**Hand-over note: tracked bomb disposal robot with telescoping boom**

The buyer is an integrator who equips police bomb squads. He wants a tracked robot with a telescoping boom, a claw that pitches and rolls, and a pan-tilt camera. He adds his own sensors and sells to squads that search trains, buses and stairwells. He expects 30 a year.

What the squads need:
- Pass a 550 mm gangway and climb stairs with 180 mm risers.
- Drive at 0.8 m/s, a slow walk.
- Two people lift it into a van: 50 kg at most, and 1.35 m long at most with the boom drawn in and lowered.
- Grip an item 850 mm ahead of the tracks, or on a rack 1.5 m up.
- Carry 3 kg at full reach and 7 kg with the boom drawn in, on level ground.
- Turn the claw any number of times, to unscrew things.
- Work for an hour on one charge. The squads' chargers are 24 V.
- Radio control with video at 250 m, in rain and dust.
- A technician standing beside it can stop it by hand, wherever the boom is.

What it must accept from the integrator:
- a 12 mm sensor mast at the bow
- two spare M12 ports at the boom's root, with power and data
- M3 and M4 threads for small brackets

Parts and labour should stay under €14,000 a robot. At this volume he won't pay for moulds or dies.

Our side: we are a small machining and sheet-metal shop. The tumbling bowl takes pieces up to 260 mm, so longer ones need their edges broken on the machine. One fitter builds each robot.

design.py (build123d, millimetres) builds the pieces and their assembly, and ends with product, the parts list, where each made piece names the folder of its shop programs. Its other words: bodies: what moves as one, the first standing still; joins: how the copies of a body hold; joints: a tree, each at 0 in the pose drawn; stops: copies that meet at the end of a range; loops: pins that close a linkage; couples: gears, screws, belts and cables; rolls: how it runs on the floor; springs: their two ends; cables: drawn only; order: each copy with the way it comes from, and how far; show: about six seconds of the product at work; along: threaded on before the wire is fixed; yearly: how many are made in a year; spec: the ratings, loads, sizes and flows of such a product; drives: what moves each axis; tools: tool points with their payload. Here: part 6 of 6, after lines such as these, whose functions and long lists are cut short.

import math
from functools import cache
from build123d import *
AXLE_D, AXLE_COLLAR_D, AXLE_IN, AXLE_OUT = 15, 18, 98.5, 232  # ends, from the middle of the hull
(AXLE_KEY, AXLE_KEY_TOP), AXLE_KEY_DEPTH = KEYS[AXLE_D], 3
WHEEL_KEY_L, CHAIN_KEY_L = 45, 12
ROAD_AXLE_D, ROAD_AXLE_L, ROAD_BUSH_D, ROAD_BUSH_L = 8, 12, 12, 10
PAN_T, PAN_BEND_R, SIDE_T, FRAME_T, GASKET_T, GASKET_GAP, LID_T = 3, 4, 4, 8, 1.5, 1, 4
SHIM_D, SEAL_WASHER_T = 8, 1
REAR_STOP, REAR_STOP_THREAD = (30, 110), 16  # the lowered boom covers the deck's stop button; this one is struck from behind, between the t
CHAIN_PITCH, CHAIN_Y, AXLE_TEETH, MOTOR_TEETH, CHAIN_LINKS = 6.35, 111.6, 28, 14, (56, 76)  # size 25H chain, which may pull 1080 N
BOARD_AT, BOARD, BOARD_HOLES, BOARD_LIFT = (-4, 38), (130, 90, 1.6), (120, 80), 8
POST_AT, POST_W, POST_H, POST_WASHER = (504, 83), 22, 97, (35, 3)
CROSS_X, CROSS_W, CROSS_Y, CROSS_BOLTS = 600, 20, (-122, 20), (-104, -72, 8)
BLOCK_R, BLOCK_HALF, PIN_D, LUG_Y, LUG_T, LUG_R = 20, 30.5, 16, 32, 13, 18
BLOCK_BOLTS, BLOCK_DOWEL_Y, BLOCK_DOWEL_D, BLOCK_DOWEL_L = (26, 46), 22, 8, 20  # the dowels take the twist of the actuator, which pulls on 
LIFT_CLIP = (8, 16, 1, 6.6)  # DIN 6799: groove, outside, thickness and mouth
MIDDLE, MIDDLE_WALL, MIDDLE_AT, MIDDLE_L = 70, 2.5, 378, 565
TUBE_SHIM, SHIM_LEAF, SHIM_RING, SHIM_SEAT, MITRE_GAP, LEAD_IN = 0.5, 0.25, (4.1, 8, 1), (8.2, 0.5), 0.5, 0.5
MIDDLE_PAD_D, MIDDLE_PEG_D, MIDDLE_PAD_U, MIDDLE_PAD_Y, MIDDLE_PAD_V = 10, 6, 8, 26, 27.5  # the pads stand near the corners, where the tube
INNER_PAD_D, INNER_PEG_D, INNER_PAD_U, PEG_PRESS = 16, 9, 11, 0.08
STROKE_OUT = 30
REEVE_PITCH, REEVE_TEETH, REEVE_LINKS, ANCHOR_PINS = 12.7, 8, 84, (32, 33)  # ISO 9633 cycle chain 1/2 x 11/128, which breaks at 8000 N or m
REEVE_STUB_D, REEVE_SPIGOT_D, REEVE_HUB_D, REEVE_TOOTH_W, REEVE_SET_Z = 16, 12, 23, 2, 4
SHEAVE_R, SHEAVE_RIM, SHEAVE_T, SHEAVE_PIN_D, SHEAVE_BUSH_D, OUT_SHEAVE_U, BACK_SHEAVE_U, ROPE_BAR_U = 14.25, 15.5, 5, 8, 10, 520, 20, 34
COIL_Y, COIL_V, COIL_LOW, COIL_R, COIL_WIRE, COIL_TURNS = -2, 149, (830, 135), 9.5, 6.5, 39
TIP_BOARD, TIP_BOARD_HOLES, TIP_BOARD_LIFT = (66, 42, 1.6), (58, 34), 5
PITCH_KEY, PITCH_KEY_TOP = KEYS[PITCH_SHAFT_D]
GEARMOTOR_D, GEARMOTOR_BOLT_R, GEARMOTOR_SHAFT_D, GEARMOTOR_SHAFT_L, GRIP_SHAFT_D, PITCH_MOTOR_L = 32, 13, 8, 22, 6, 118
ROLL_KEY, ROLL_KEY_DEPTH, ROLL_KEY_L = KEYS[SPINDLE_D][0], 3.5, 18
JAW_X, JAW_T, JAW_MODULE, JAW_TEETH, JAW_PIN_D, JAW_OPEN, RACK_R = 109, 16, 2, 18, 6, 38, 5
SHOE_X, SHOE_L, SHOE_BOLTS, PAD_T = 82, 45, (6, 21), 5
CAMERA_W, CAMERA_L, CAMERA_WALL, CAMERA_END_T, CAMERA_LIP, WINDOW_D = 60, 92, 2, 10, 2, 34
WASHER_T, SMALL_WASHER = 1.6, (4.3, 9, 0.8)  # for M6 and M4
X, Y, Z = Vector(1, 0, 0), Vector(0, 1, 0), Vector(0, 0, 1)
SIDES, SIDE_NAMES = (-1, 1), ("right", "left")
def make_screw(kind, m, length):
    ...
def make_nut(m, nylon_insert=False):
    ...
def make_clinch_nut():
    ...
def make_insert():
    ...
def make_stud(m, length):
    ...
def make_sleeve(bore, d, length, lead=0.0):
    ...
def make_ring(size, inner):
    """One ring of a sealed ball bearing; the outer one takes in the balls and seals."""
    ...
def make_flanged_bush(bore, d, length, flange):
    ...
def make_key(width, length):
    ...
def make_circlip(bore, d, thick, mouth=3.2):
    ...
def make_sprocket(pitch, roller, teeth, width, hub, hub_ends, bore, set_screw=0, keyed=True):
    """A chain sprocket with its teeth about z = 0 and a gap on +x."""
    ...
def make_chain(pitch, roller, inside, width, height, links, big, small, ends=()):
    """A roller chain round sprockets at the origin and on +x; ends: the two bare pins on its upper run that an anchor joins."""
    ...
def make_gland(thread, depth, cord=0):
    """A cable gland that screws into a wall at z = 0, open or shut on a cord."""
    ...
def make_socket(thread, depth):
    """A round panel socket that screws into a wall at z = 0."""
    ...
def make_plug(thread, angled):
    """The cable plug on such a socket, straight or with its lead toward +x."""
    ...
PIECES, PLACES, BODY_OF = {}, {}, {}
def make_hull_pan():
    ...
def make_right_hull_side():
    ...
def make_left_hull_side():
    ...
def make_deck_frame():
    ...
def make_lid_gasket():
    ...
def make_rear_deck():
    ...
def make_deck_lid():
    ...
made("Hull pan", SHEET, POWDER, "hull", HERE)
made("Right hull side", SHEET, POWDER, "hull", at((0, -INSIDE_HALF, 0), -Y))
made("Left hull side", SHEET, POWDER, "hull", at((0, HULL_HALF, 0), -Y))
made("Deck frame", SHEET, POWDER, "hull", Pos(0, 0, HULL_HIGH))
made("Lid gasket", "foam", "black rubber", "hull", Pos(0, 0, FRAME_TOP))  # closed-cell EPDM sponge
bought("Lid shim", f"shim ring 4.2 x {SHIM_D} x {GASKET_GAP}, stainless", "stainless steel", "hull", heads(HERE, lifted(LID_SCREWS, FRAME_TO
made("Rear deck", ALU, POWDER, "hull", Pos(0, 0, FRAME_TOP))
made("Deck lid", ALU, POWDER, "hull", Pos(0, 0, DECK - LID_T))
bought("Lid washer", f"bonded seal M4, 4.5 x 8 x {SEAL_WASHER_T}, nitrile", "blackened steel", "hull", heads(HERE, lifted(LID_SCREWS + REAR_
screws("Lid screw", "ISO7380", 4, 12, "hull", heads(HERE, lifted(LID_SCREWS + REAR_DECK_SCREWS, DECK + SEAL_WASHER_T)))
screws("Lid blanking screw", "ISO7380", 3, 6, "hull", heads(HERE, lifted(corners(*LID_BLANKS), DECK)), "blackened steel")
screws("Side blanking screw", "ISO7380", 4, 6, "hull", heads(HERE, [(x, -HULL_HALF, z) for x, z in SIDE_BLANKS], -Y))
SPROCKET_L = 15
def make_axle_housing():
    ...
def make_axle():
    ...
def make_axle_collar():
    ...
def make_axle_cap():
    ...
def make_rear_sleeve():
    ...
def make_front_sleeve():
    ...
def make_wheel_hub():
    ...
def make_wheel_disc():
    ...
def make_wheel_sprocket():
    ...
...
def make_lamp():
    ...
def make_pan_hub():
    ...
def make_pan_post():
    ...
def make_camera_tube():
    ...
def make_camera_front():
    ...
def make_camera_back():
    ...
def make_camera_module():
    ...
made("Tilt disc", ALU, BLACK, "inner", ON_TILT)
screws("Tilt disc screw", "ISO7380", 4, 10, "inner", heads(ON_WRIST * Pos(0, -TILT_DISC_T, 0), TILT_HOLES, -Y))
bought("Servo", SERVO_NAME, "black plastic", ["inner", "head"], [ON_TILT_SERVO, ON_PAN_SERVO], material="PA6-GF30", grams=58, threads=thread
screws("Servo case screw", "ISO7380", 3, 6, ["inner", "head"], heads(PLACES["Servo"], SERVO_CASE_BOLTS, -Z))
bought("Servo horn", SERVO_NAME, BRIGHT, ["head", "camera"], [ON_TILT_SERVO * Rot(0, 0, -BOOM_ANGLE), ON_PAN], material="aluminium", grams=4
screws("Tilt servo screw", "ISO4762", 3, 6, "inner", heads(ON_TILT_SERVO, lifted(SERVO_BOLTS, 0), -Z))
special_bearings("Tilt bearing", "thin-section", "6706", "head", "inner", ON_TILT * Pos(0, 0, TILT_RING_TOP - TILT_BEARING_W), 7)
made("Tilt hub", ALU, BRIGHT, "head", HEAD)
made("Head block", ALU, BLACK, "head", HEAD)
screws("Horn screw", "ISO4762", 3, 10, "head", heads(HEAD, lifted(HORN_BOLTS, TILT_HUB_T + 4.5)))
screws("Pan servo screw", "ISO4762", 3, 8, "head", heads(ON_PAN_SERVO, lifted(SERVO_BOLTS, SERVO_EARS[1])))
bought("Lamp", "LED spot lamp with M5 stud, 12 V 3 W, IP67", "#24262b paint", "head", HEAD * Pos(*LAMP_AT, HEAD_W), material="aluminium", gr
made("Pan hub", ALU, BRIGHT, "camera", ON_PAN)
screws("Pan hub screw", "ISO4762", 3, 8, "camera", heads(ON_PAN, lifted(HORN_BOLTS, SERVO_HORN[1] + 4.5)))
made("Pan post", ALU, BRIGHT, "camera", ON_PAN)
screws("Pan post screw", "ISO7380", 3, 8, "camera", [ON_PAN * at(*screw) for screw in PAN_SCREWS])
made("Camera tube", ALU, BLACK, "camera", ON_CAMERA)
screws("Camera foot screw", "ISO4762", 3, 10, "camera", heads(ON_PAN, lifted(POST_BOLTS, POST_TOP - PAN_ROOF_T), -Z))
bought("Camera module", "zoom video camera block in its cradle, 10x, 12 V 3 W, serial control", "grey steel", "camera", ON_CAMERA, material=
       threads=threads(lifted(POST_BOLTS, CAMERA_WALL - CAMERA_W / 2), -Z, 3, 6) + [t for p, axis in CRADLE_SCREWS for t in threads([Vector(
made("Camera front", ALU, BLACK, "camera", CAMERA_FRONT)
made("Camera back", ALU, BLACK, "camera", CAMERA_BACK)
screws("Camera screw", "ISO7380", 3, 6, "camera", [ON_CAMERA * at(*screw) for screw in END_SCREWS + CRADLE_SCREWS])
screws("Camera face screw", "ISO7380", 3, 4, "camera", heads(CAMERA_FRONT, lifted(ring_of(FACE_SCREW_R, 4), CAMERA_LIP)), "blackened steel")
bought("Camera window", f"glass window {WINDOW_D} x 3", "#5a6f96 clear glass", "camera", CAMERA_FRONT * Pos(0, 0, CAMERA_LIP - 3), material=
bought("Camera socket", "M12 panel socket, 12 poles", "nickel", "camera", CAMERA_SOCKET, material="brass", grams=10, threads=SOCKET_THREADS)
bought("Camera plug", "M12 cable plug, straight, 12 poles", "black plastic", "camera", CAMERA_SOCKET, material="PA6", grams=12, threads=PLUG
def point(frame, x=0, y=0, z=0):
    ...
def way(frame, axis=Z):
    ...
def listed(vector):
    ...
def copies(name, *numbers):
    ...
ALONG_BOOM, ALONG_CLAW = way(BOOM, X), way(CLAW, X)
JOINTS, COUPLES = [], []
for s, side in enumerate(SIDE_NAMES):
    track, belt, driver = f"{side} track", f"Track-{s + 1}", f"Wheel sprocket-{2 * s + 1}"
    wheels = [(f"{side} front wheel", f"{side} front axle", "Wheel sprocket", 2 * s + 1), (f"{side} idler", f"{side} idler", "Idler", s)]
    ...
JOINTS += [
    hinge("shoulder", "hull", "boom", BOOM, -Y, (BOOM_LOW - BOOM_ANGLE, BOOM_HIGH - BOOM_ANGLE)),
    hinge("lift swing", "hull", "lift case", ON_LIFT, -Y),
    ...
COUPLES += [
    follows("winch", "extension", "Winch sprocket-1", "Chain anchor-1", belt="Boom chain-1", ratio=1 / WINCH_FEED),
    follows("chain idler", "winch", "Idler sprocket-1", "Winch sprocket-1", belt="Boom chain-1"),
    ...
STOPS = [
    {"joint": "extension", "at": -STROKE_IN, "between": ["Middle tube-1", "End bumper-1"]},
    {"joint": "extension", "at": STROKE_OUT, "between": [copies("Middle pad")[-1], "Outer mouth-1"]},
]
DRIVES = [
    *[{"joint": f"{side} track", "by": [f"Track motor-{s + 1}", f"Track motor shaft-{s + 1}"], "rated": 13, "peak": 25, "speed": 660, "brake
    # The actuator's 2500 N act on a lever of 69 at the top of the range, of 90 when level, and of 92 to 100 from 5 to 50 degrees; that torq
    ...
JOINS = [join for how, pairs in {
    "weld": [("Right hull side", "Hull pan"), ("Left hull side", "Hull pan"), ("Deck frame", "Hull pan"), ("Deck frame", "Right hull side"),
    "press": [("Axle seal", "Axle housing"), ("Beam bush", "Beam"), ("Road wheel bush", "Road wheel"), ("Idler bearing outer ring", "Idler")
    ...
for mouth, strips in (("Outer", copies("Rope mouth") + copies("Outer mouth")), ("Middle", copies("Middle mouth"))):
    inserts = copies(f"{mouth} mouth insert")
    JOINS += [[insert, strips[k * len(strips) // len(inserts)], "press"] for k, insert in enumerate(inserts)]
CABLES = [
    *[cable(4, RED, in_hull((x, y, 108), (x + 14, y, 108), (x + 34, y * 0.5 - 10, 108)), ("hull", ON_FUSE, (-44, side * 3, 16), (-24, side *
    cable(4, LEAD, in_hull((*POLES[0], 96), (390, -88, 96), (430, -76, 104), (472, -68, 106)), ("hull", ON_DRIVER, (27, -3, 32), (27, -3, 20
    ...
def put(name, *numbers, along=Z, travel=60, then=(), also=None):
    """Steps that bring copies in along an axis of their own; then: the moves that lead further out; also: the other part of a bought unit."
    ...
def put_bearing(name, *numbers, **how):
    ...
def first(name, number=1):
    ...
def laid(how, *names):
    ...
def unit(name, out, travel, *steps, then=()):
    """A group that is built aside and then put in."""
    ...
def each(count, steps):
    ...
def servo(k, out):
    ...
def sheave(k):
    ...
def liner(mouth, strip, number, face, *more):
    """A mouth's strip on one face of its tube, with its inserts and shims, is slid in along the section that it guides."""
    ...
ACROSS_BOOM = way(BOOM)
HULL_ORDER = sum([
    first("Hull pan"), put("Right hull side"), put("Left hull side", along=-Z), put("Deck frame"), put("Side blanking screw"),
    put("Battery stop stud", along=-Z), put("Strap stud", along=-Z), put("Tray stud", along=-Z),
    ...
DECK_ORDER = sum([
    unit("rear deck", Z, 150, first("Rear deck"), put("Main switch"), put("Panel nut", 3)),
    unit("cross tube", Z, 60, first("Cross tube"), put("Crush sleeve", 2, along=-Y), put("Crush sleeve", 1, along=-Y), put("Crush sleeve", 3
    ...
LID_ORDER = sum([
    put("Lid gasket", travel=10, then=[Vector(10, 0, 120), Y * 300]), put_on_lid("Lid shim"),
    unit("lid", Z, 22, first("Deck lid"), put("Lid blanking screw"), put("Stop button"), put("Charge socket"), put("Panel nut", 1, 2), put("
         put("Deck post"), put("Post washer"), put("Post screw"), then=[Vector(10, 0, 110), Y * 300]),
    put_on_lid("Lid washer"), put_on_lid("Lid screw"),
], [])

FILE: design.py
TELESCOPE_ORDER = sum([
    first("Outer tube"), put("Nut bar", along=-X, travel=120), put("Nut bar screw"), put("Boom lug", along=-Y), put("Lug screw", travel=40),
    put("Winch nut", travel=12, then=[ALONG_BOOM * -200]), put("Junction foot nut", travel=12, then=[ALONG_BOOM * -200]),
    unit("chain idler", Y, 10, first("Idler stub"), put("Idler sprocket"), then=[ALONG_BOOM * 100]), put("Idler stub washer"), put("Idler stub screw"),
    # The out rope is laid round its sheave before the keeper is pressed on; its legs are led to the middle tube's tail on cords, and one is hooked into the rope bar.
    # The return rope is threaded, stud first, through guide, spring and rope bar, laid round its sheave and taped along the middle tube.
    unit("middle section", -ALONG_BOOM, 1550, first("Middle tube"), put("Middle pad shim"), put("Middle pad"), put("Chain anchor"), put("Anchor screw", travel=90),
         unit("out sheave", Y, 10, first("Sheave stub"), sheave(1), put("Rope keeper", 1, along=-Z), then=[ALONG_BOOM * 100]), put("Stub screw"),
         unit("inner section", -ALONG_BOOM, 1150, first("Inner tube"), put("Tip foot nut", travel=8, then=[ALONG_BOOM * 120]), put("Inner pad shim"), put("Inner pad"),
              put("Rope bar", along=-Z, travel=80), unit("rope spring", ACROSS_BOOM, 12, first("Spring guide"), put("Rope spring", along=-Z), then=[ALONG_BOOM * -100])),
         sheave(2), put("Rope keeper", 2, along=X), put("Sheave pin", travel=90)),
    each(4, lambda k: liner("Middle", "Middle mouth", k, k)), put("Middle mouth screw"),
    # With the middle section run out and the inner one pushed in, the return rope's stud lies in the open, where its strip is put over it and the nut run on.
    each(3, lambda k: liner("Outer", "Outer mouth", k, k + 1)), liner("Outer", "Rope mouth", 1, 1, put("Return rope terminal", along=-Z), put("Rope nut")), put("Outer mouth screw"),
    unit("winch", -Y, 60, [{"put": ["Winch gearbox-1", *copies("Winch collar"), "Winch motor-1", "Winch shaft-1"]}], put("Winch cover screw"),
         put("Winch plate", along=-Z), put("Gearbox screw"), put("Winch sprocket", along=-Z), put("Winch sprocket screw")),
    # The chain is drawn round both sprockets on a cord, through the tube's open tail and its window; its anchor is pushed into the window to be pinned.
    put("Winch front screw"), laid("threaded", "Boom chain"),
    # With both sections right in, the out rope's free ball is drawn through the end plate and laid into its adjuster.
    unit("end plate", -ALONG_BOOM, 60, first("End plate"), put("End bumper"), put("End plate shim"), unit("adjuster", -ALONG_BOOM, 40, first("Out rope terminal"), put("Adjuster nut", along=-Z))),
    put("End plate screw"), put("Winch rear screw"),
    unit("lift plate", Y, 60, first("Lift plate"), put("Rod block"), put("Rod block screw")),
    put("Band sleeve", along=-Z), put("Band plate"), put("Band washer"), put("Band bolt", travel=140), put("Band nut"),
    put("Junction box"), put("Junction foot screw", travel=90), put("Terminal rail", travel=90), put("Terminal screw", travel=90),
    put("Coil gland"), put("Conduit gland"), put("Stalk gland"), put("Junction socket"), put("Socket cap"), put("Antenna"),
    put("Junction lid"), put("Junction lid screw"), put("Camera stalk", also="Root camera"),
], [])
WRIST_ORDER = sum([
    # The pitch motor's lead is pushed through its gland and out of the tube's mouth, plugged to the motor, and drawn back as the wrist goes in.
    put("Pitch gland"),
    unit("wrist", ALONG_BOOM, 180, first("Wrist housing"), put_bearing("Worm front bearing", travel=80),
         unit("pitch drive", -ALONG_BOOM, 80, first("Motor plug"), put("Pitch motor", along=-Z, also="Pitch motor shaft"), put("Pitch motor screw"),
              unit("worm", ALONG_BOOM, 40, first("Worm"), put_bearing("Worm rear bearing")), put("Worm screw")),
         put("Plug screw", travel=150), [{"put": ["Worm wheel-1"], "from": listed(-ACROSS_BOOM), "travel": 70}],
         unit("pitch shaft", Y, 70, first("Pitch shaft"), put_bearing("Left pitch bearing", along=-Z), put("Worm wheel key", along=Y)),
         put("Pitch sleeve"), put_bearing("Right pitch bearing"), put("Pitch arm key", along=Y, travel=15), put("Pitch arm"), put("Pitch cap", 1, 2), put("Pitch cap screw", 1, 2),
         put("Wrist cover", along=-Z), put("Wrist cover screw"), put("Plug shim")),
    put("Plug side screw"),
    put("Tip box"), put("Tip foot screw"), put("Tip board spacer"), put("Tip board"), put("Tip board screw"),
    unit("tip lid", ACROSS_BOOM, 60, first("Tip lid"), put("Tip socket"), put("Tip gland")), put("Tip lid screw"),
    put("Coil plug"), put("Claw plug"), put("Camera lead plug"),
    unit("claw", ALONG_CLAW, 20, first("Roll back"), put("Roll motor", along=-Z, also="Roll motor shaft"), put("Roll motor screw"), put("Roll pinion"), put("Pinion screw"),
         put_bearing("Rear roll bearing"),
         unit("roll gear", ALONG_CLAW, 60, first("Roll housing"), put_bearing("Front roll bearing"),
              unit("hand", ALONG_CLAW, 70, first("Spindle"), put("Palm", along=X), put("Palm screw", travel=80)),
              put("Roll key", along=Y, travel=6, then=[ALONG_CLAW * -50]), put("Roll gear", along=-Z), put("Gear screw"), put("Gear room plug")),
         put("Roll housing screw", travel=130), put("Roll blanking screw"), put("Pitch cap", 3), put("Pitch cap screw", 3),
         put("Push rod", travel=150),
         unit("swivel", -ALONG_CLAW, 60, first("Grip nut"), put("Swivel housing ring", along=X, travel=30, also="Swivel shaft ring"), put("Swivel nut", along=X, travel=30)),
         put("Swivel nut screw"),
         unit("grip drive", -ALONG_CLAW, 80, first("Grip tube"), put_bearing("Grip bearing"), put("Grip screw", along=-Z, travel=100),
              put("Grip motor", along=-Z, also="Grip motor shaft"), put("Grip set screw"), put("Coupling plug"), put("Grip motor screw")),
         put("Grip tube screw"), put("Guide screw"), put("Jaw", along=Y), put("Jaw pin", along=-Z), put("Jaw pin washer"), put("Jaw pin screw"),
         put("Jaw shoe", along=X), put("Shoe screw"), put("Jaw pad", 1, along=X), put("Jaw pad", 2, along=X), put("Hook block", along=Y), put("Hook block screw"), put("Hook tail screw", travel=15), put("Hook", along=X), put("Hook pin"), put("Claw camera"),
         then=[Y * 100]),
    put("Pitch arm screw", travel=40),
    unit("tilt drive", -Y, 80, first("Tilt disc"), servo(1, Y), put("Tilt servo screw")), put("Tilt disc screw"),
    unit("tilt hub", -Y, 40, first("Tilt hub"), put_bearing("Tilt bearing", along=-Z)),
    put("Head block"), put("Horn screw"), servo(2, way(ON_PAN_SERVO)), put("Pan servo screw"), put("Lamp"), put("Pan hub"), put("Pan hub screw"),
    unit("camera", Z, 60, first("Camera tube"), put("Camera module", along=X, travel=110), put("Pan post", along=-Z), put("Camera foot screw"),
         put("Camera front"), put("Camera window"), put("Camera face screw"), put("Camera back"), put("Camera screw"), put("Camera socket"), put("Camera plug")), put("Pan post screw"),
], [])
ORDER = sum([
    HULL_ORDER, put("Tail mounting screw", travel=25), DECK_ORDER,
    unit("boom", Z, 200, TELESCOPE_ORDER, WRIST_ORDER, laid("threaded", "Coiled cable"), laid("tied", "Cable tie")),
    put("Shoulder pin", along=-Z, travel=100), put("Shoulder circlip", travel=8),
    unit("actuator", ACROSS_BOOM, 150, [{"put": ["Lift case-1", "Lift rod-1"]}], put("Lift nose screw")), put("Lift pin", along=-Z), put("Lift circlip", along=Y, travel=25), put("Junction plug"),
    LID_ORDER,
], [])

# ================================================================ assembly
def placed(name, piece):
    return [place * piece for place in PLACES[name]]


if __name__ == "__main__":
    assembly = Compound(children=[
        *placed("Hull pan", make_hull_pan()),  # Hull pan
        *placed("Right hull side", make_right_hull_side()),  # Right hull side
        *placed("Left hull side", make_left_hull_side()),  # Left hull side
        *placed("Deck frame", make_deck_frame()),  # Deck frame
        *placed("Lid gasket", make_lid_gasket()),  # Lid gasket
        *placed("Lid shim", make_sleeve(4.2, SHIM_D, GASKET_GAP)),  # Lid shim
        *placed("Rear deck", make_rear_deck()),  # Rear deck
        *placed("Deck lid", make_deck_lid()),  # Deck lid
        *placed("Lid washer", make_sleeve(4.5, 8, SEAL_WASHER_T)),  # Lid washer
        *placed("Lid screw", make_screw("ISO7380", 4, 12)),  # Lid screw
        *placed("Lid blanking screw", make_screw("ISO7380", 3, 6)),  # Lid blanking screw
        *placed("Side blanking screw", make_screw("ISO7380", 4, 6)),  # Side blanking screw
        *placed("Axle housing", make_axle_housing()),  # Axle housing
        *placed("Housing screw", make_screw("ISO4762", 5, 12)),  # Housing screw
        *placed("Axle bearing inner ring", make_ring("6002", True)),  # Axle bearing inner ring
        *placed("Axle bearing outer ring", make_ring("6002", False)),  # Axle bearing outer ring
        *placed("Housing circlip", make_circlip(27.6, 33.7, 1.2)),  # Housing circlip
        *placed("Axle seal", make_sleeve(AXLE_COLLAR_D, 32, 7, 0.4)),  # Axle seal
        *placed("Axle", make_axle()),  # Axle
        *placed("Wheel key", make_key(AXLE_KEY, WHEEL_KEY_L)),  # Wheel key
        *placed("Chain key", make_key(AXLE_KEY, CHAIN_KEY_L)),  # Chain key
        *placed("Rear sleeve", make_rear_sleeve()),  # Rear sleeve
        *placed("Front sleeve", make_front_sleeve()),  # Front sleeve
        *placed("Axle collar", make_axle_collar()),  # Axle collar
        *placed("Axle cap", make_axle_cap()),  # Axle cap
        *placed("Axle cap screw", make_screw("ISO10642", 6, 16)),  # Axle cap screw
        *placed("Wheel sprocket", make_wheel_sprocket()),  # Wheel sprocket
        *placed("Wheel hub", make_wheel_hub()),  # Wheel hub
        *placed("Hub screw", make_screw("ISO10642", 6, 18)),  # Hub screw
        *placed("Wheel disc", make_wheel_disc()),  # Wheel disc
        *placed("Wheel screw", make_screw("ISO4762", 4, 40)),  # Wheel screw
        *placed("Track", make_track()),  # Track
        *placed("Standoff", make_standoff()),  # Standoff
        *placed("Standoff screw", make_screw("ISO4762", 6, 16)),  # Standoff screw
        *placed("Rail", make_rail()),  # Rail
        *placed("Rail screw", make_screw("ISO4762", 5, 40)),  # Rail screw
        *placed("Road wheel", make_road_wheel()),  # Road wheel
        *placed("Road wheel bush", make_sleeve(ROAD_AXLE_D + 0.02, ROAD_BUSH_D + 0.05, ROAD_BUSH_L, 0.3)),  # Road wheel bush
        *placed("Road axle", make_road_axle()),  # Road axle
        *placed("Beam", make_beam()),  # Beam
        *placed("Beam screw", make_screw("ISO10642", 4, 20)),  # Beam screw
        *placed("Beam bush", make_flanged_bush(AXLE_D, 17, 12, 23)),  # Beam bush
        *placed("Nose arm", make_nose_arm()),  # Nose arm
        *placed("Nose arm screw", make_screw("ISO7380", 5, 20)),  # Nose arm screw
        *placed("Tension slide", make_tension_slide()),  # Tension slide
        *placed("Slide screw", make_screw("ISO7380", 6, 18)),  # Slide screw
        *placed("Tension bolt", make_screw("ISO4017", 5, 50)),  # Tension bolt
        *placed("Tension nut", make_nut(5)),  # Tension nut
        *placed("Idler", make_idler()),  # Idler
        *placed("Idler axle", make_idler_axle()),  # Idler axle
        *placed("Idler bearing inner ring", make_ring("6902", True)),  # Idler bearing inner ring
        *placed("Idler bearing outer ring", make_ring("6902", False)),  # Idler bearing outer ring
        *placed("Idler cap", make_idler_cap()),  # Idler cap
        *placed("Idler cap screw", make_screw("ISO10642", 6, 16)),  # Idler cap screw
        *placed("Motor mount", make_motor_mount()),  # Motor mount
        *placed("Mount washer", make_sleeve(6.4, 12, WASHER_T)),  # Mount washer
        *placed("Mount screw", make_screw("ISO7380", 6, 16)),  # Mount screw
        *placed("Track motor", make_track_motor()),  # Track motor
        *placed("Track motor shaft", make_track_motor_shaft()),  # Track motor shaft
        *placed("Track motor screw", make_screw("ISO4762", 5, 16)),  # Track motor screw
        *placed("Motor sprocket", make_sprocket(*CHAIN_25[:2], MOTOR_TEETH, 2.8, 21, (1.4 - SPROCKET_L, 1.4), DRIVE_SHAFT_D, DRIVE_SET_Z)),  # Motor sprocket
        *placed("Motor sprocket screw", make_screw("ISO4026", 4, 5)),  # Motor sprocket screw
        *placed("Axle sprocket", make_sprocket(*CHAIN_25[:2], AXLE_TEETH, 2.8, 30, (1.4 - SPROCKET_L, 1.4), AXLE_D)),  # Axle sprocket
        *placed("Right chain", make_chain(*CHAIN_25, CHAIN_LINKS[0], AXLE_TEETH, MOTOR_TEETH)),  # Right chain
        *placed("Left chain", make_chain(*CHAIN_25, CHAIN_LINKS[1], AXLE_TEETH, MOTOR_TEETH)),  # Left chain
        *placed("Battery pad", make_battery_pad()),  # Battery pad
        *placed("Battery", make_battery()),  # Battery
        *placed("Battery stop", make_battery_stop()),  # Battery stop
        *placed("Battery stop stud", make_stud(4, 20)),  # Battery stop stud
        *placed("Strap stud", make_stud(4, 12)),  # Strap stud
        *placed("Tray stud", make_stud(4, 8)),  # Tray stud
        *placed("Battery stop nut", make_nut(4, nylon_insert=True)),  # Battery stop nut
        *placed("Battery strap", make_battery_strap()),  # Battery strap
        *placed("Strap nut", make_nut(4, nylon_insert=True)),  # Strap nut
        *placed("Tray", make_tray()),  # Tray
        *placed("Tray mount", make_tray_mount()),  # Tray mount
        *placed("Tray screw", make_screw("ISO7380", 4, 8)),  # Tray screw
        *placed("Board post", make_board_post(BOARD_LIFT, 6)),  # Board post
        *placed("Main board", make_main_board()),  # Main board
        *placed("Board screw", make_screw("ISO4762", 3, 6)),  # Board screw
        *placed("Track driver", make_track_driver()),  # Track driver
        *placed("Contactor", make_contactor()),  # Contactor
        *placed("Fuse holder", make_fuse_holder()),  # Fuse holder
        *placed("Module screw", make_screw("ISO4762", 3, 6)),  # Module screw
        *placed("Stop button", make_stop_button()),  # Stop button
        *placed("Rear stop button", make_rear_stop_button()),  # Rear stop button
        *placed("Rear stop nut", make_panel_nut(REAR_STOP_THREAD)),  # Rear stop nut
        *placed("Main switch", make_main_switch()),  # Main switch
        *placed("Charge socket", make_charge_socket()),  # Charge socket
        *placed("Bow gland", make_gland(12, 8)),  # Bow gland
        *placed("Panel nut", make_panel_nut(PANEL_THREAD)),  # Panel nut
        *placed("Conduit elbow", make_conduit_elbow()),  # Conduit elbow
        *placed("Conduit nut", make_panel_nut(20)),  # Conduit nut
        *placed("Boom rest", make_boom_rest()),  # Boom rest
        *placed("Rest screw", make_screw("ISO7380", 5, 12)),  # Rest screw
        *placed("Carrying handle", make_carrying_handle()),  # Carrying handle
        *placed("Handle screw", make_screw("ISO7380", 5, 12)),  # Handle screw
        *placed("Bumper", make_bumper()),  # Bumper
        *placed("Deck post", make_deck_post()),  # Deck post
        *placed("Post washer", make_sleeve(6.4, *POST_WASHER)),  # Post washer
        *placed("Post screw", make_screw("ISO7380", 6, 18)),  # Post screw
        *placed("Cross tube", make_cross_tube()),  # Cross tube
        *placed("Crush sleeve", make_sleeve(5.3, 10, CROSS_W - 4)),  # Crush sleeve
        *placed("Cross tube screw", make_screw("ISO7380", 5, 30)),  # Cross tube screw
        *placed("Camera pillar", make_camera_pillar()),  # Camera pillar
        *placed("Pillar screw", make_screw("ISO4762", 5, 80)),  # Pillar screw
        *placed("Camera shelf", make_camera_shelf()),  # Camera shelf
        *placed("Shelf screw", make_screw("ISO7380", 4, 12)),  # Shelf screw
        *placed("Drive camera", make_drive_camera()),  # Drive camera
        *placed("Drive camera screw", make_screw("ISO7380", 4, 10)),  # Drive camera screw
        *placed("Mast socket", make_mast_socket()),  # Mast socket
        *placed("Mast socket screw", make_screw("ISO7380", 4, 10)),  # Mast socket screw
        *placed("Mast clamp screw", make_screw("ISO7380", 4, 6)),  # Mast clamp screw
        *placed("Radio", make_radio()),  # Radio
        *placed("Radio screw", make_screw("ISO7380", 4, 12)),  # Radio screw
        *placed("Radio guard", make_radio_guard()),  # Radio guard
        *placed("Guard screw", make_screw("ISO7380", 4, 10)),  # Guard screw
        *placed("Tail root", make_tail_root()),  # Tail root
        *placed("Tail root screw", make_screw("ISO4762", 5, 12)),  # Tail root screw
        *placed("Tail side", make_tail_side()),  # Tail side
        *placed("Tail side screw", make_screw("ISO7380", 3, 12)),  # Tail side screw
        *placed("Tail mounting screw", make_screw("ISO7380", 4, 16)),  # Tail mounting screw
        *placed("Tail end bar", make_tail_end_bar()),  # Tail end bar
        *placed("Tail clamp bar", make_tail_clamp_bar()),  # Tail clamp bar
        *placed("Tail rod", make_tail_rod()),  # Tail rod
        *placed("Tail rod screw", make_screw("ISO7380", 4, 25)),  # Tail rod screw
        *placed("Tail toe", make_tail_toe()),  # Tail toe
        *placed("Tail skid", make_tail_skid()),  # Tail skid
        *placed("Shoulder base", make_shoulder_base()),  # Shoulder base
        *placed("Base screw", make_screw("ISO4762", 6, 20)),  # Base screw
        *placed("Pivot block", make_pivot_block()),  # Pivot block
        *placed("Pivot block screw", make_screw("ISO4762", 6, 16)),  # Pivot block screw
        *placed("Pivot dowel", make_sleeve(0, BLOCK_DOWEL_D, BLOCK_DOWEL_L, 0.5)),  # Pivot dowel
        *placed("Shoulder bush", make_flanged_bush(PIN_D, PIN_D + 2, 17, 24)),  # Shoulder bush
        *placed("Cheek", make_cheek()),  # Cheek
        *placed("Cheek screw", make_screw("ISO4762", 5, 16)),  # Cheek screw
        *placed("Boom lug", make_boom_lug()),  # Boom lug
        *placed("Nut bar", make_nut_bar()),  # Nut bar
        *placed("Lug screw", make_screw("ISO4762", 5, 30)),  # Lug screw
        *placed("Nut bar screw", make_screw("ISO7380", 3, 8)),  # Nut bar screw
        *placed("Shoulder pin", make_shoulder_pin()),  # Shoulder pin
        *placed("Shoulder circlip", make_circlip(15.2, 20, 1)),  # Shoulder circlip
        *placed("Lift case", make_lift_case()),  # Lift case
        *placed("Lift nose screw", make_screw("ISO7380", 3, 6)),  # Lift nose screw
        *placed("Lift rod", make_lift_rod()),  # Lift rod
        *placed("Lift pin", make_lift_pin()),  # Lift pin
        *placed("Lift circlip", make_circlip(*LIFT_CLIP)),  # Lift circlip
        *placed("Outer tube", make_outer_tube()),  # Outer tube
        *placed("Middle tube", make_middle_tube()),  # Middle tube
        *placed("Inner tube", make_inner_tube()),  # Inner tube
        *placed("Rope mouth", make_rope_mouth()),  # Rope mouth
        *placed("Outer mouth", make_outer_mouth()),  # Outer mouth
        *placed("Middle mouth", make_middle_mouth()),  # Middle mouth
        *placed("Outer mouth screw", make_screw("ISO7380", 4, 8)),  # Outer mouth screw
        *placed("Outer mouth insert", make_insert()),  # Outer mouth insert
        *placed("Outer shim", make_outer_shim()),  # Outer shim
        *placed("Middle mouth screw", make_screw("ISO7380", 4, 8)),  # Middle mouth screw
        *placed("Middle mouth insert", make_insert()),  # Middle mouth insert
        *placed("Middle shim", make_middle_shim()),  # Middle shim
        *placed("Middle pad shim", make_sleeve(MIDDLE_PEG_D + 0.1, MIDDLE_PEG_D + 6, TUBE_SHIM)),  # Middle pad shim
        *placed("Inner pad shim", make_sleeve(INNER_PEG_D + 0.1, INNER_PEG_D + 6, TUBE_SHIM)),  # Inner pad shim
        *placed("Middle pad", make_middle_pad()),  # Middle pad
        *placed("End bumper", make_bumper()),  # End bumper
        *placed("Inner pad", make_inner_pad()),  # Inner pad
        *placed("End plate", make_end_plate()),  # End plate
        *placed("End plate shim", make_sleeve(*SHIM_RING)),  # End plate shim
        *placed("End plate screw", make_screw("ISO7380", 4, 10)),  # End plate screw
        *placed("Winch plate", make_winch_plate()),  # Winch plate
        *placed("Winch rear screw", make_screw("ISO7380", 4, 20)),  # Winch rear screw
        *placed("Winch front screw", make_screw("ISO7380", 4, 16)),  # Winch front screw
        *placed("Winch nut", make_clinch_nut()),  # Winch nut
        *placed("Winch gearbox", make_winch_gearbox()),  # Winch gearbox
        *placed("Winch collar", make_sleeve(*WINCH_COLLAR, 0.4)),  # Winch collar
        *placed("Winch motor", make_winch_motor()),  # Winch motor
        *placed("Winch cover screw", make_screw("ISO7380", 3, 6)),  # Winch cover screw
        *placed("Winch shaft", make_winch_shaft()),  # Winch shaft
        *placed("Gearbox screw", make_screw("ISO10642", 4, 16)),  # Gearbox screw
        *placed("Winch sprocket", make_sprocket(*CYCLE_CHAIN[:2], REEVE_TEETH, REEVE_TOOTH_W, REEVE_HUB_D, (-REEVE_TOOTH_W / 2, 14), WINCH_SHAFT_D, REEVE_SET_Z)),  # Winch sprocket
        *placed("Winch sprocket screw", make_screw("ISO4026", 4, 5)),  # Winch sprocket screw
        *placed("Idler sprocket", make_sprocket(*CYCLE_CHAIN[:2], REEVE_TEETH, REEVE_TOOTH_W, REEVE_HUB_D, (-1.6, 3.4), REEVE_STUB_D + 0.06, keyed=False)),  # Idler sprocket
        *placed("Boom chain", make_chain(*CYCLE_CHAIN, REEVE_LINKS, REEVE_TEETH, REEVE_TEETH, ANCHOR_PINS)),  # Boom chain
        *placed("Chain anchor", make_chain_anchor()),  # Chain anchor
        *placed("Anchor screw", make_screw("ISO10642", 4, 8)),  # Anchor screw
        *placed("Idler stub", make_idler_stub()),  # Idler stub
        *placed("Sheave stub", make_sheave_stub()),  # Sheave stub
        *placed("Stub screw", make_screw("ISO10642", 4, 10)),  # Stub screw
        *placed("Idler stub washer", make_sleeve(6.4, 18, WASHER_T)),  # Idler stub washer
        *placed("Idler stub screw", make_screw("ISO7380", 6, 10)),  # Idler stub screw
        *placed("Sheave", make_sheave()),  # Sheave
        *placed("Sheave bush", make_sleeve(SHEAVE_PIN_D + 0.05, SHEAVE_BUSH_D + 0.03, SHEAVE_T, 0.2)),  # Sheave bush
        *placed("Rope keeper", make_rope_keeper()),  # Rope keeper
        *placed("Sheave pin", make_sleeve(0, SHEAVE_PIN_D, MIDDLE, 0.5)),  # Sheave pin
        *placed("Rope bar", make_rope_bar()),  # Rope bar
        *placed("Rope spring", make_rope_spring()),  # Rope spring
        *placed("Spring guide", make_spring_guide()),  # Spring guide
        *placed("Out rope terminal", make_rope_adjuster()),  # Out rope terminal
        *placed("Adjuster nut", make_nut(5)),  # Adjuster nut
        *placed("Return rope terminal", make_rope_terminal()),  # Return rope terminal
        *placed("Rope nut", make_nut(3)),  # Rope nut
        *placed("Band plate", make_band_plate()),  # Band plate
        *placed("Lift plate", make_lift_plate()),  # Lift plate
        *placed("Band sleeve", make_band_sleeve()),  # Band sleeve
        *placed("Band washer", make_sleeve(6.4, 12, WASHER_T)),  # Band washer
        *placed("Band bolt", make_screw("ISO4762", 6, 120)),  # Band bolt
        *placed("Band nut", make_nut(6, nylon_insert=True)),  # Band nut
        *placed("Rod block", make_rod_block()),  # Rod block
        *placed("Rod block screw", make_screw("ISO10642", 5, 20)),  # Rod block screw
        *placed("Junction box", make_junction_box()),  # Junction box
        *placed("Junction foot screw", make_screw("ISO7380", 4, 10)),  # Junction foot screw
        *placed("Junction foot nut", make_clinch_nut()),  # Junction foot nut
        *placed("Junction lid", make_junction_lid()),  # Junction lid
        *placed("Junction lid screw", make_screw("ISO4762", 3, 12)),  # Junction lid screw
        *placed("Terminal rail", make_terminal_rail()),  # Terminal rail
        *placed("Terminal screw", make_screw("ISO4762", 3, 6)),  # Terminal screw
        *placed("Coil gland", make_gland(12, 5, COIL_WIRE)),  # Coil gland
        *placed("Conduit gland", make_gland(20, 5)),  # Conduit gland
        *placed("Stalk gland", make_gland(8, 5)),  # Stalk gland
        *placed("Junction socket", make_socket(12, 5)),  # Junction socket
        *placed("Junction plug", make_plug(12, False)),  # Junction plug
        *placed("Socket cap", make_socket_cap()),  # Socket cap
        *placed("Antenna", make_antenna()),  # Antenna
        *placed("Camera stalk", make_camera_stalk()),  # Camera stalk
        *placed("Root camera", make_root_camera()),  # Root camera
        *placed("Coiled cable", make_coiled_cable()),  # Coiled cable
        *placed("Tip box", make_tip_box()),  # Tip box
        *placed("Tip foot screw", make_screw("ISO10642", 4, 10)),  # Tip foot screw
        *placed("Tip foot nut", make_clinch_nut()),  # Tip foot nut
        *placed("Tip lid", make_tip_lid()),  # Tip lid
        *placed("Tip lid screw", make_screw("ISO4762", 3, 25)),  # Tip lid screw
        *placed("Tip board spacer", make_sleeve(3.2, 5, TIP_BOARD_LIFT)),  # Tip board spacer
        *placed("Tip board", make_tip_board()),  # Tip board
        *placed("Tip board screw", make_screw("ISO4762", 3, 10)),  # Tip board screw
        *placed("Tip socket", make_socket(12, 5)),  # Tip socket
        *placed("Coil plug", make_plug(12, True)),  # Coil plug
        *placed("Claw plug", make_claw_plug()),  # Claw plug
        *placed("Cable tie", make_cable_tie()),  # Cable tie
        *placed("Camera lead plug", make_plug(12, False)),  # Camera lead plug
        *placed("Tip gland", make_gland(8, 3)),  # Tip gland
        *placed("Pitch gland", make_gland(8, 3)),  # Pitch gland
        *placed("Wrist housing", make_wrist_housing()),  # Wrist housing
        *placed("Wrist cover", make_wrist_cover()),  # Wrist cover
        *placed("Wrist cover screw", make_screw("ISO4762", 3, 16)),  # Wrist cover screw
        *placed("Motor plug", make_motor_plug()),  # Motor plug
        *placed("Plug screw", make_screw("ISO4762", 3, 25)),  # Plug screw
        *placed("Plug side screw", make_screw("ISO10642", 4, 12)),  # Plug side screw
        *placed("Plug shim", make_sleeve(*SHIM_RING)),  # Plug shim
        *placed("Pitch motor", make_gearmotor(PITCH_MOTOR_L)),  # Pitch motor
        *placed("Pitch motor shaft", make_pitch_motor_shaft()),  # Pitch motor shaft
        *placed("Pitch motor screw", make_screw("ISO4762", 3, 10)),  # Pitch motor screw
        *placed("Worm", make_worm()),  # Worm
        *placed("Worm screw", make_screw("ISO4026", 5, 5)),  # Worm screw
        *placed("Worm rear bearing inner ring", make_ring("3902", True)),  # Worm rear bearing inner ring
        *placed("Worm rear bearing outer ring", make_ring("3902", False)),  # Worm rear bearing outer ring
        *placed("Worm front bearing inner ring", make_ring("30/8", True)),  # Worm front bearing inner ring
        *placed("Worm front bearing outer ring", make_ring("30/8", False)),  # Worm front bearing outer ring
        *placed("Worm wheel", make_worm_wheel()),  # Worm wheel
        *placed("Pitch shaft", make_pitch_shaft()),  # Pitch shaft
        *placed("Worm wheel key", make_key(PITCH_KEY, PITCH_KEYS[0][1])),  # Worm wheel key
        *placed("Pitch arm key", make_key(PITCH_KEY, PITCH_KEYS[1][1])),  # Pitch arm key
        *placed("Left pitch bearing inner ring", make_ring("6802", True)),  # Left pitch bearing inner ring
        *placed("Left pitch bearing outer ring", make_ring("6802", False)),  # Left pitch bearing outer ring
        *placed("Right pitch bearing inner ring", make_ring("6901", True)),  # Right pitch bearing inner ring
        *placed("Right pitch bearing outer ring", make_ring("6901", False)),  # Right pitch bearing outer ring
        *placed("Pitch sleeve", make_pitch_sleeve()),  # Pitch sleeve
        *placed("Pitch cap", make_pitch_cap()),  # Pitch cap
        *placed("Pitch cap screw", make_screw("ISO10642", 4, 12)),  # Pitch cap screw
        *placed("Pitch arm", make_pitch_arm()),  # Pitch arm
        *placed("Roll back", make_roll_back()),  # Roll back
        *placed("Pitch arm screw", make_screw("ISO4762", 5, 22)),  # Pitch arm screw
        *placed("Roll housing", make_roll_housing()),  # Roll housing
        *placed("Roll housing screw", make_screw("ISO4762", 3, 30)),  # Roll housing screw
        *placed("Roll blanking screw", make_screw("ISO7380", 3, 6)),  # Roll blanking screw
        *placed("Roll motor", make_gearmotor(95)),  # Roll motor
        *placed("Roll motor shaft", make_roll_motor_shaft()),  # Roll motor shaft
        *placed("Roll motor screw", make_screw("ISO4762", 3, 10)),  # Roll motor screw
        *placed("Roll pinion", make_roll_pinion()),  # Roll pinion
        *placed("Pinion screw", make_screw("ISO4026", 4, 4)),  # Pinion screw
        *placed("Roll gear", make_roll_gear()),  # Roll gear
        *placed("Roll key", make_key(ROLL_KEY, ROLL_KEY_L)),  # Roll key
        *placed("Gear room plug", make_screw("ISO7380", 6, 6)),  # Gear room plug
        *placed("Gear screw", make_screw("ISO4026", 5, 8)),  # Gear screw
        *placed("Rear roll bearing inner ring", make_ring("3804", True)),  # Rear roll bearing inner ring
        *placed("Rear roll bearing outer ring", make_ring("3804", False)),  # Rear roll bearing outer ring
        *placed("Front roll bearing inner ring", make_ring("6804", True)),  # Front roll bearing inner ring
        *placed("Front roll bearing outer ring", make_ring("6804", False)),  # Front roll bearing outer ring
        *placed("Spindle", make_spindle()),  # Spindle
        *placed("Claw camera", make_claw_camera()),  # Claw camera
        *placed("Grip tube", make_grip_tube()),  # Grip tube
        *placed("Grip tube screw", make_screw("ISO7380", 3, 12)),  # Grip tube screw
        *placed("Grip motor", make_grip_motor()),  # Grip motor
        *placed("Grip motor shaft", make_grip_motor_shaft()),  # Grip motor shaft
        *placed("Grip motor screw", make_screw("ISO7380", 3, 10)),  # Grip motor screw
        *placed("Grip screw", make_grip_screw()),  # Grip screw
        *placed("Grip set screw", make_screw("ISO4026", 4, 5)),  # Grip set screw
        *placed("Grip bearing inner ring", make_ring("30/8", True)),  # Grip bearing inner ring
        *placed("Grip bearing outer ring", make_ring("30/8", False)),  # Grip bearing outer ring
        *placed("Grip nut", make_grip_nut()),  # Grip nut
        *placed("Guide screw", make_guide_screw()),  # Guide screw
        *placed("Coupling plug", make_screw("ISO7380", 5, 6)),  # Coupling plug
        *placed("Push rod", make_push_rod()),  # Push rod
        *placed("Swivel housing ring", make_swivel_ring(False)),  # Swivel housing ring
        *placed("Swivel shaft ring", make_swivel_ring(True)),  # Swivel shaft ring
        *placed("Swivel nut", make_swivel_nut()),  # Swivel nut
        *placed("Swivel nut screw", make_screw("ISO4026", 4, 4)),  # Swivel nut screw
        *placed("Palm", make_palm()),  # Palm
        *placed("Palm screw", make_screw("ISO4762", 4, 10)),  # Palm screw
        *placed("Jaw pin", make_jaw_pin()),  # Jaw pin
        *placed("Jaw pin washer", make_sleeve(*SMALL_WASHER)),  # Jaw pin washer
        *placed("Jaw pin screw", make_screw("ISO7380", 4, 6)),  # Jaw pin screw
        *placed("Jaw", make_jaw()),  # Jaw
        *placed("Jaw shoe", make_jaw_shoe()),  # Jaw shoe
        *placed("Shoe screw", make_screw("ISO7380", 3, 8)),  # Shoe screw
        *placed("Jaw pad", make_jaw_pad()),  # Jaw pad
        *placed("Hook block", make_hook_block()),  # Hook block
        *placed("Hook block screw", make_screw("ISO4762", 3, 16)),  # Hook block screw
        *placed("Hook tail screw", make_screw("ISO4762", 3, 4)),  # Hook tail screw
        *placed("Hook", make_hook()),  # Hook
        *placed("Hook pin", make_hook_pin()),  # Hook pin
        *placed("Tilt disc", make_tilt_disc()),  # Tilt disc
        *placed("Tilt disc screw", make_screw("ISO7380", 4, 10)),  # Tilt disc screw
        *placed("Servo", make_servo()),  # Servo
        *placed("Servo case screw", make_screw("ISO7380", 3, 6)),  # Servo case screw
        *placed("Servo horn", make_servo_horn()),  # Servo horn
        *placed("Tilt servo screw", make_screw("ISO4762", 3, 6)),  # Tilt servo screw
        *placed("Tilt bearing inner ring", make_ring("6706", True)),  # Tilt bearing inner ring
        *placed("Tilt bearing outer ring", make_ring("6706", False)),  # Tilt bearing outer ring
        *placed("Tilt hub", make_tilt_hub()),  # Tilt hub
        *placed("Head block", make_head_block()),  # Head block
        *placed("Horn screw", make_screw("ISO4762", 3, 10)),  # Horn screw
        *placed("Pan servo screw", make_screw("ISO4762", 3, 8)),  # Pan servo screw
        *placed("Lamp", make_lamp()),  # Lamp
        *placed("Pan hub", make_pan_hub()),  # Pan hub
        *placed("Pan hub screw", make_screw("ISO4762", 3, 8)),  # Pan hub screw
        *placed("Pan post", make_pan_post()),  # Pan post
        *placed("Pan post screw", make_screw("ISO7380", 3, 8)),  # Pan post screw
        *placed("Camera tube", make_camera_tube()),  # Camera tube
        *placed("Camera foot screw", make_screw("ISO4762", 3, 10)),  # Camera foot screw
        *placed("Camera module", make_camera_module()),  # Camera module
        *placed("Camera front", make_camera_front()),  # Camera front
        *placed("Camera back", make_camera_back()),  # Camera back
        *placed("Camera screw", make_screw("ISO7380", 3, 6)),  # Camera screw
        *placed("Camera face screw", make_screw("ISO7380", 3, 4)),  # Camera face screw
        *placed("Camera window", make_sleeve(0, WINDOW_D, 3)),  # Camera window
        *placed("Camera socket", make_socket(12, 5)),  # Camera socket
        *placed("Camera plug", make_plug(12, False)),  # Camera plug
    ])

product = {
    "name": "Tracked EOD robot with telescoping boom",
    "yearly": 30,
    "pieces": PIECES,
    "bodies": {body: [copy for copy, on in BODY_OF.items() if on == body] for body in dict.fromkeys(BODY_OF.values())},
    "joins": JOINS,
    "joints": JOINTS,
    "stops": STOPS,
    "loops": [{"between": ["lift rod", "boom"], "at": listed(LIFT_B), "axis": [0, 1, 0]},
              # The rack's flat sides run in the palm's slot, which turns it with the hand.
              {"between": ["hand", "push rod"], "type": "slot", "at": listed(point(CLAW, JAW_X, 0, RACK_R)), "axis": listed(way(CLAW)), "along": listed(ALONG_CLAW)}],
    "couples": COUPLES,
    "drives": DRIVES,
    "tools": [{"on": "Palm-1", "at": listed(point(CLAW, JAW_X + SHOE_X + SHOE_L / 2)), "payload_kg": 3}],  # at full reach; 7 kg with the boom drawn in
    "rolls": {"along": [1, 0, 0], "wheels": [[f"{side} track", f"Wheel sprocket-{2 * s + 1}"] for s, side in enumerate(SIDE_NAMES)]},
    "springs": [{"copy": "Coiled cable-1", "from": ["boom", listed(point(BOOM, *COIL_START))], "to": ["inner", listed(point(BOOM, *COIL_END))]}],
    "cables": CABLES,
    "order": ORDER,
    "show": [
        {"move": {"roll": 250, "camera pan": 90}, "seconds": 1.2},
        {"move": {"shoulder": -40, "extension": -250, "wrist pitch": -15, "camera tilt": 30, "grip": JAW_OPEN}, "seconds": 1.6},
        {"move": {"extension": STROKE_OUT, "wrist roll": 90}, "seconds": 1.2},
        {"move": {"grip": 4}, "seconds": 0.6},
        {"move": {"shoulder": 0, "wrist pitch": 10, "camera tilt": 0, "extension": -150, "roll": 0}, "seconds": 1.8},
    ],
    "spec": {"grams": 46000, "volts": 24},
}
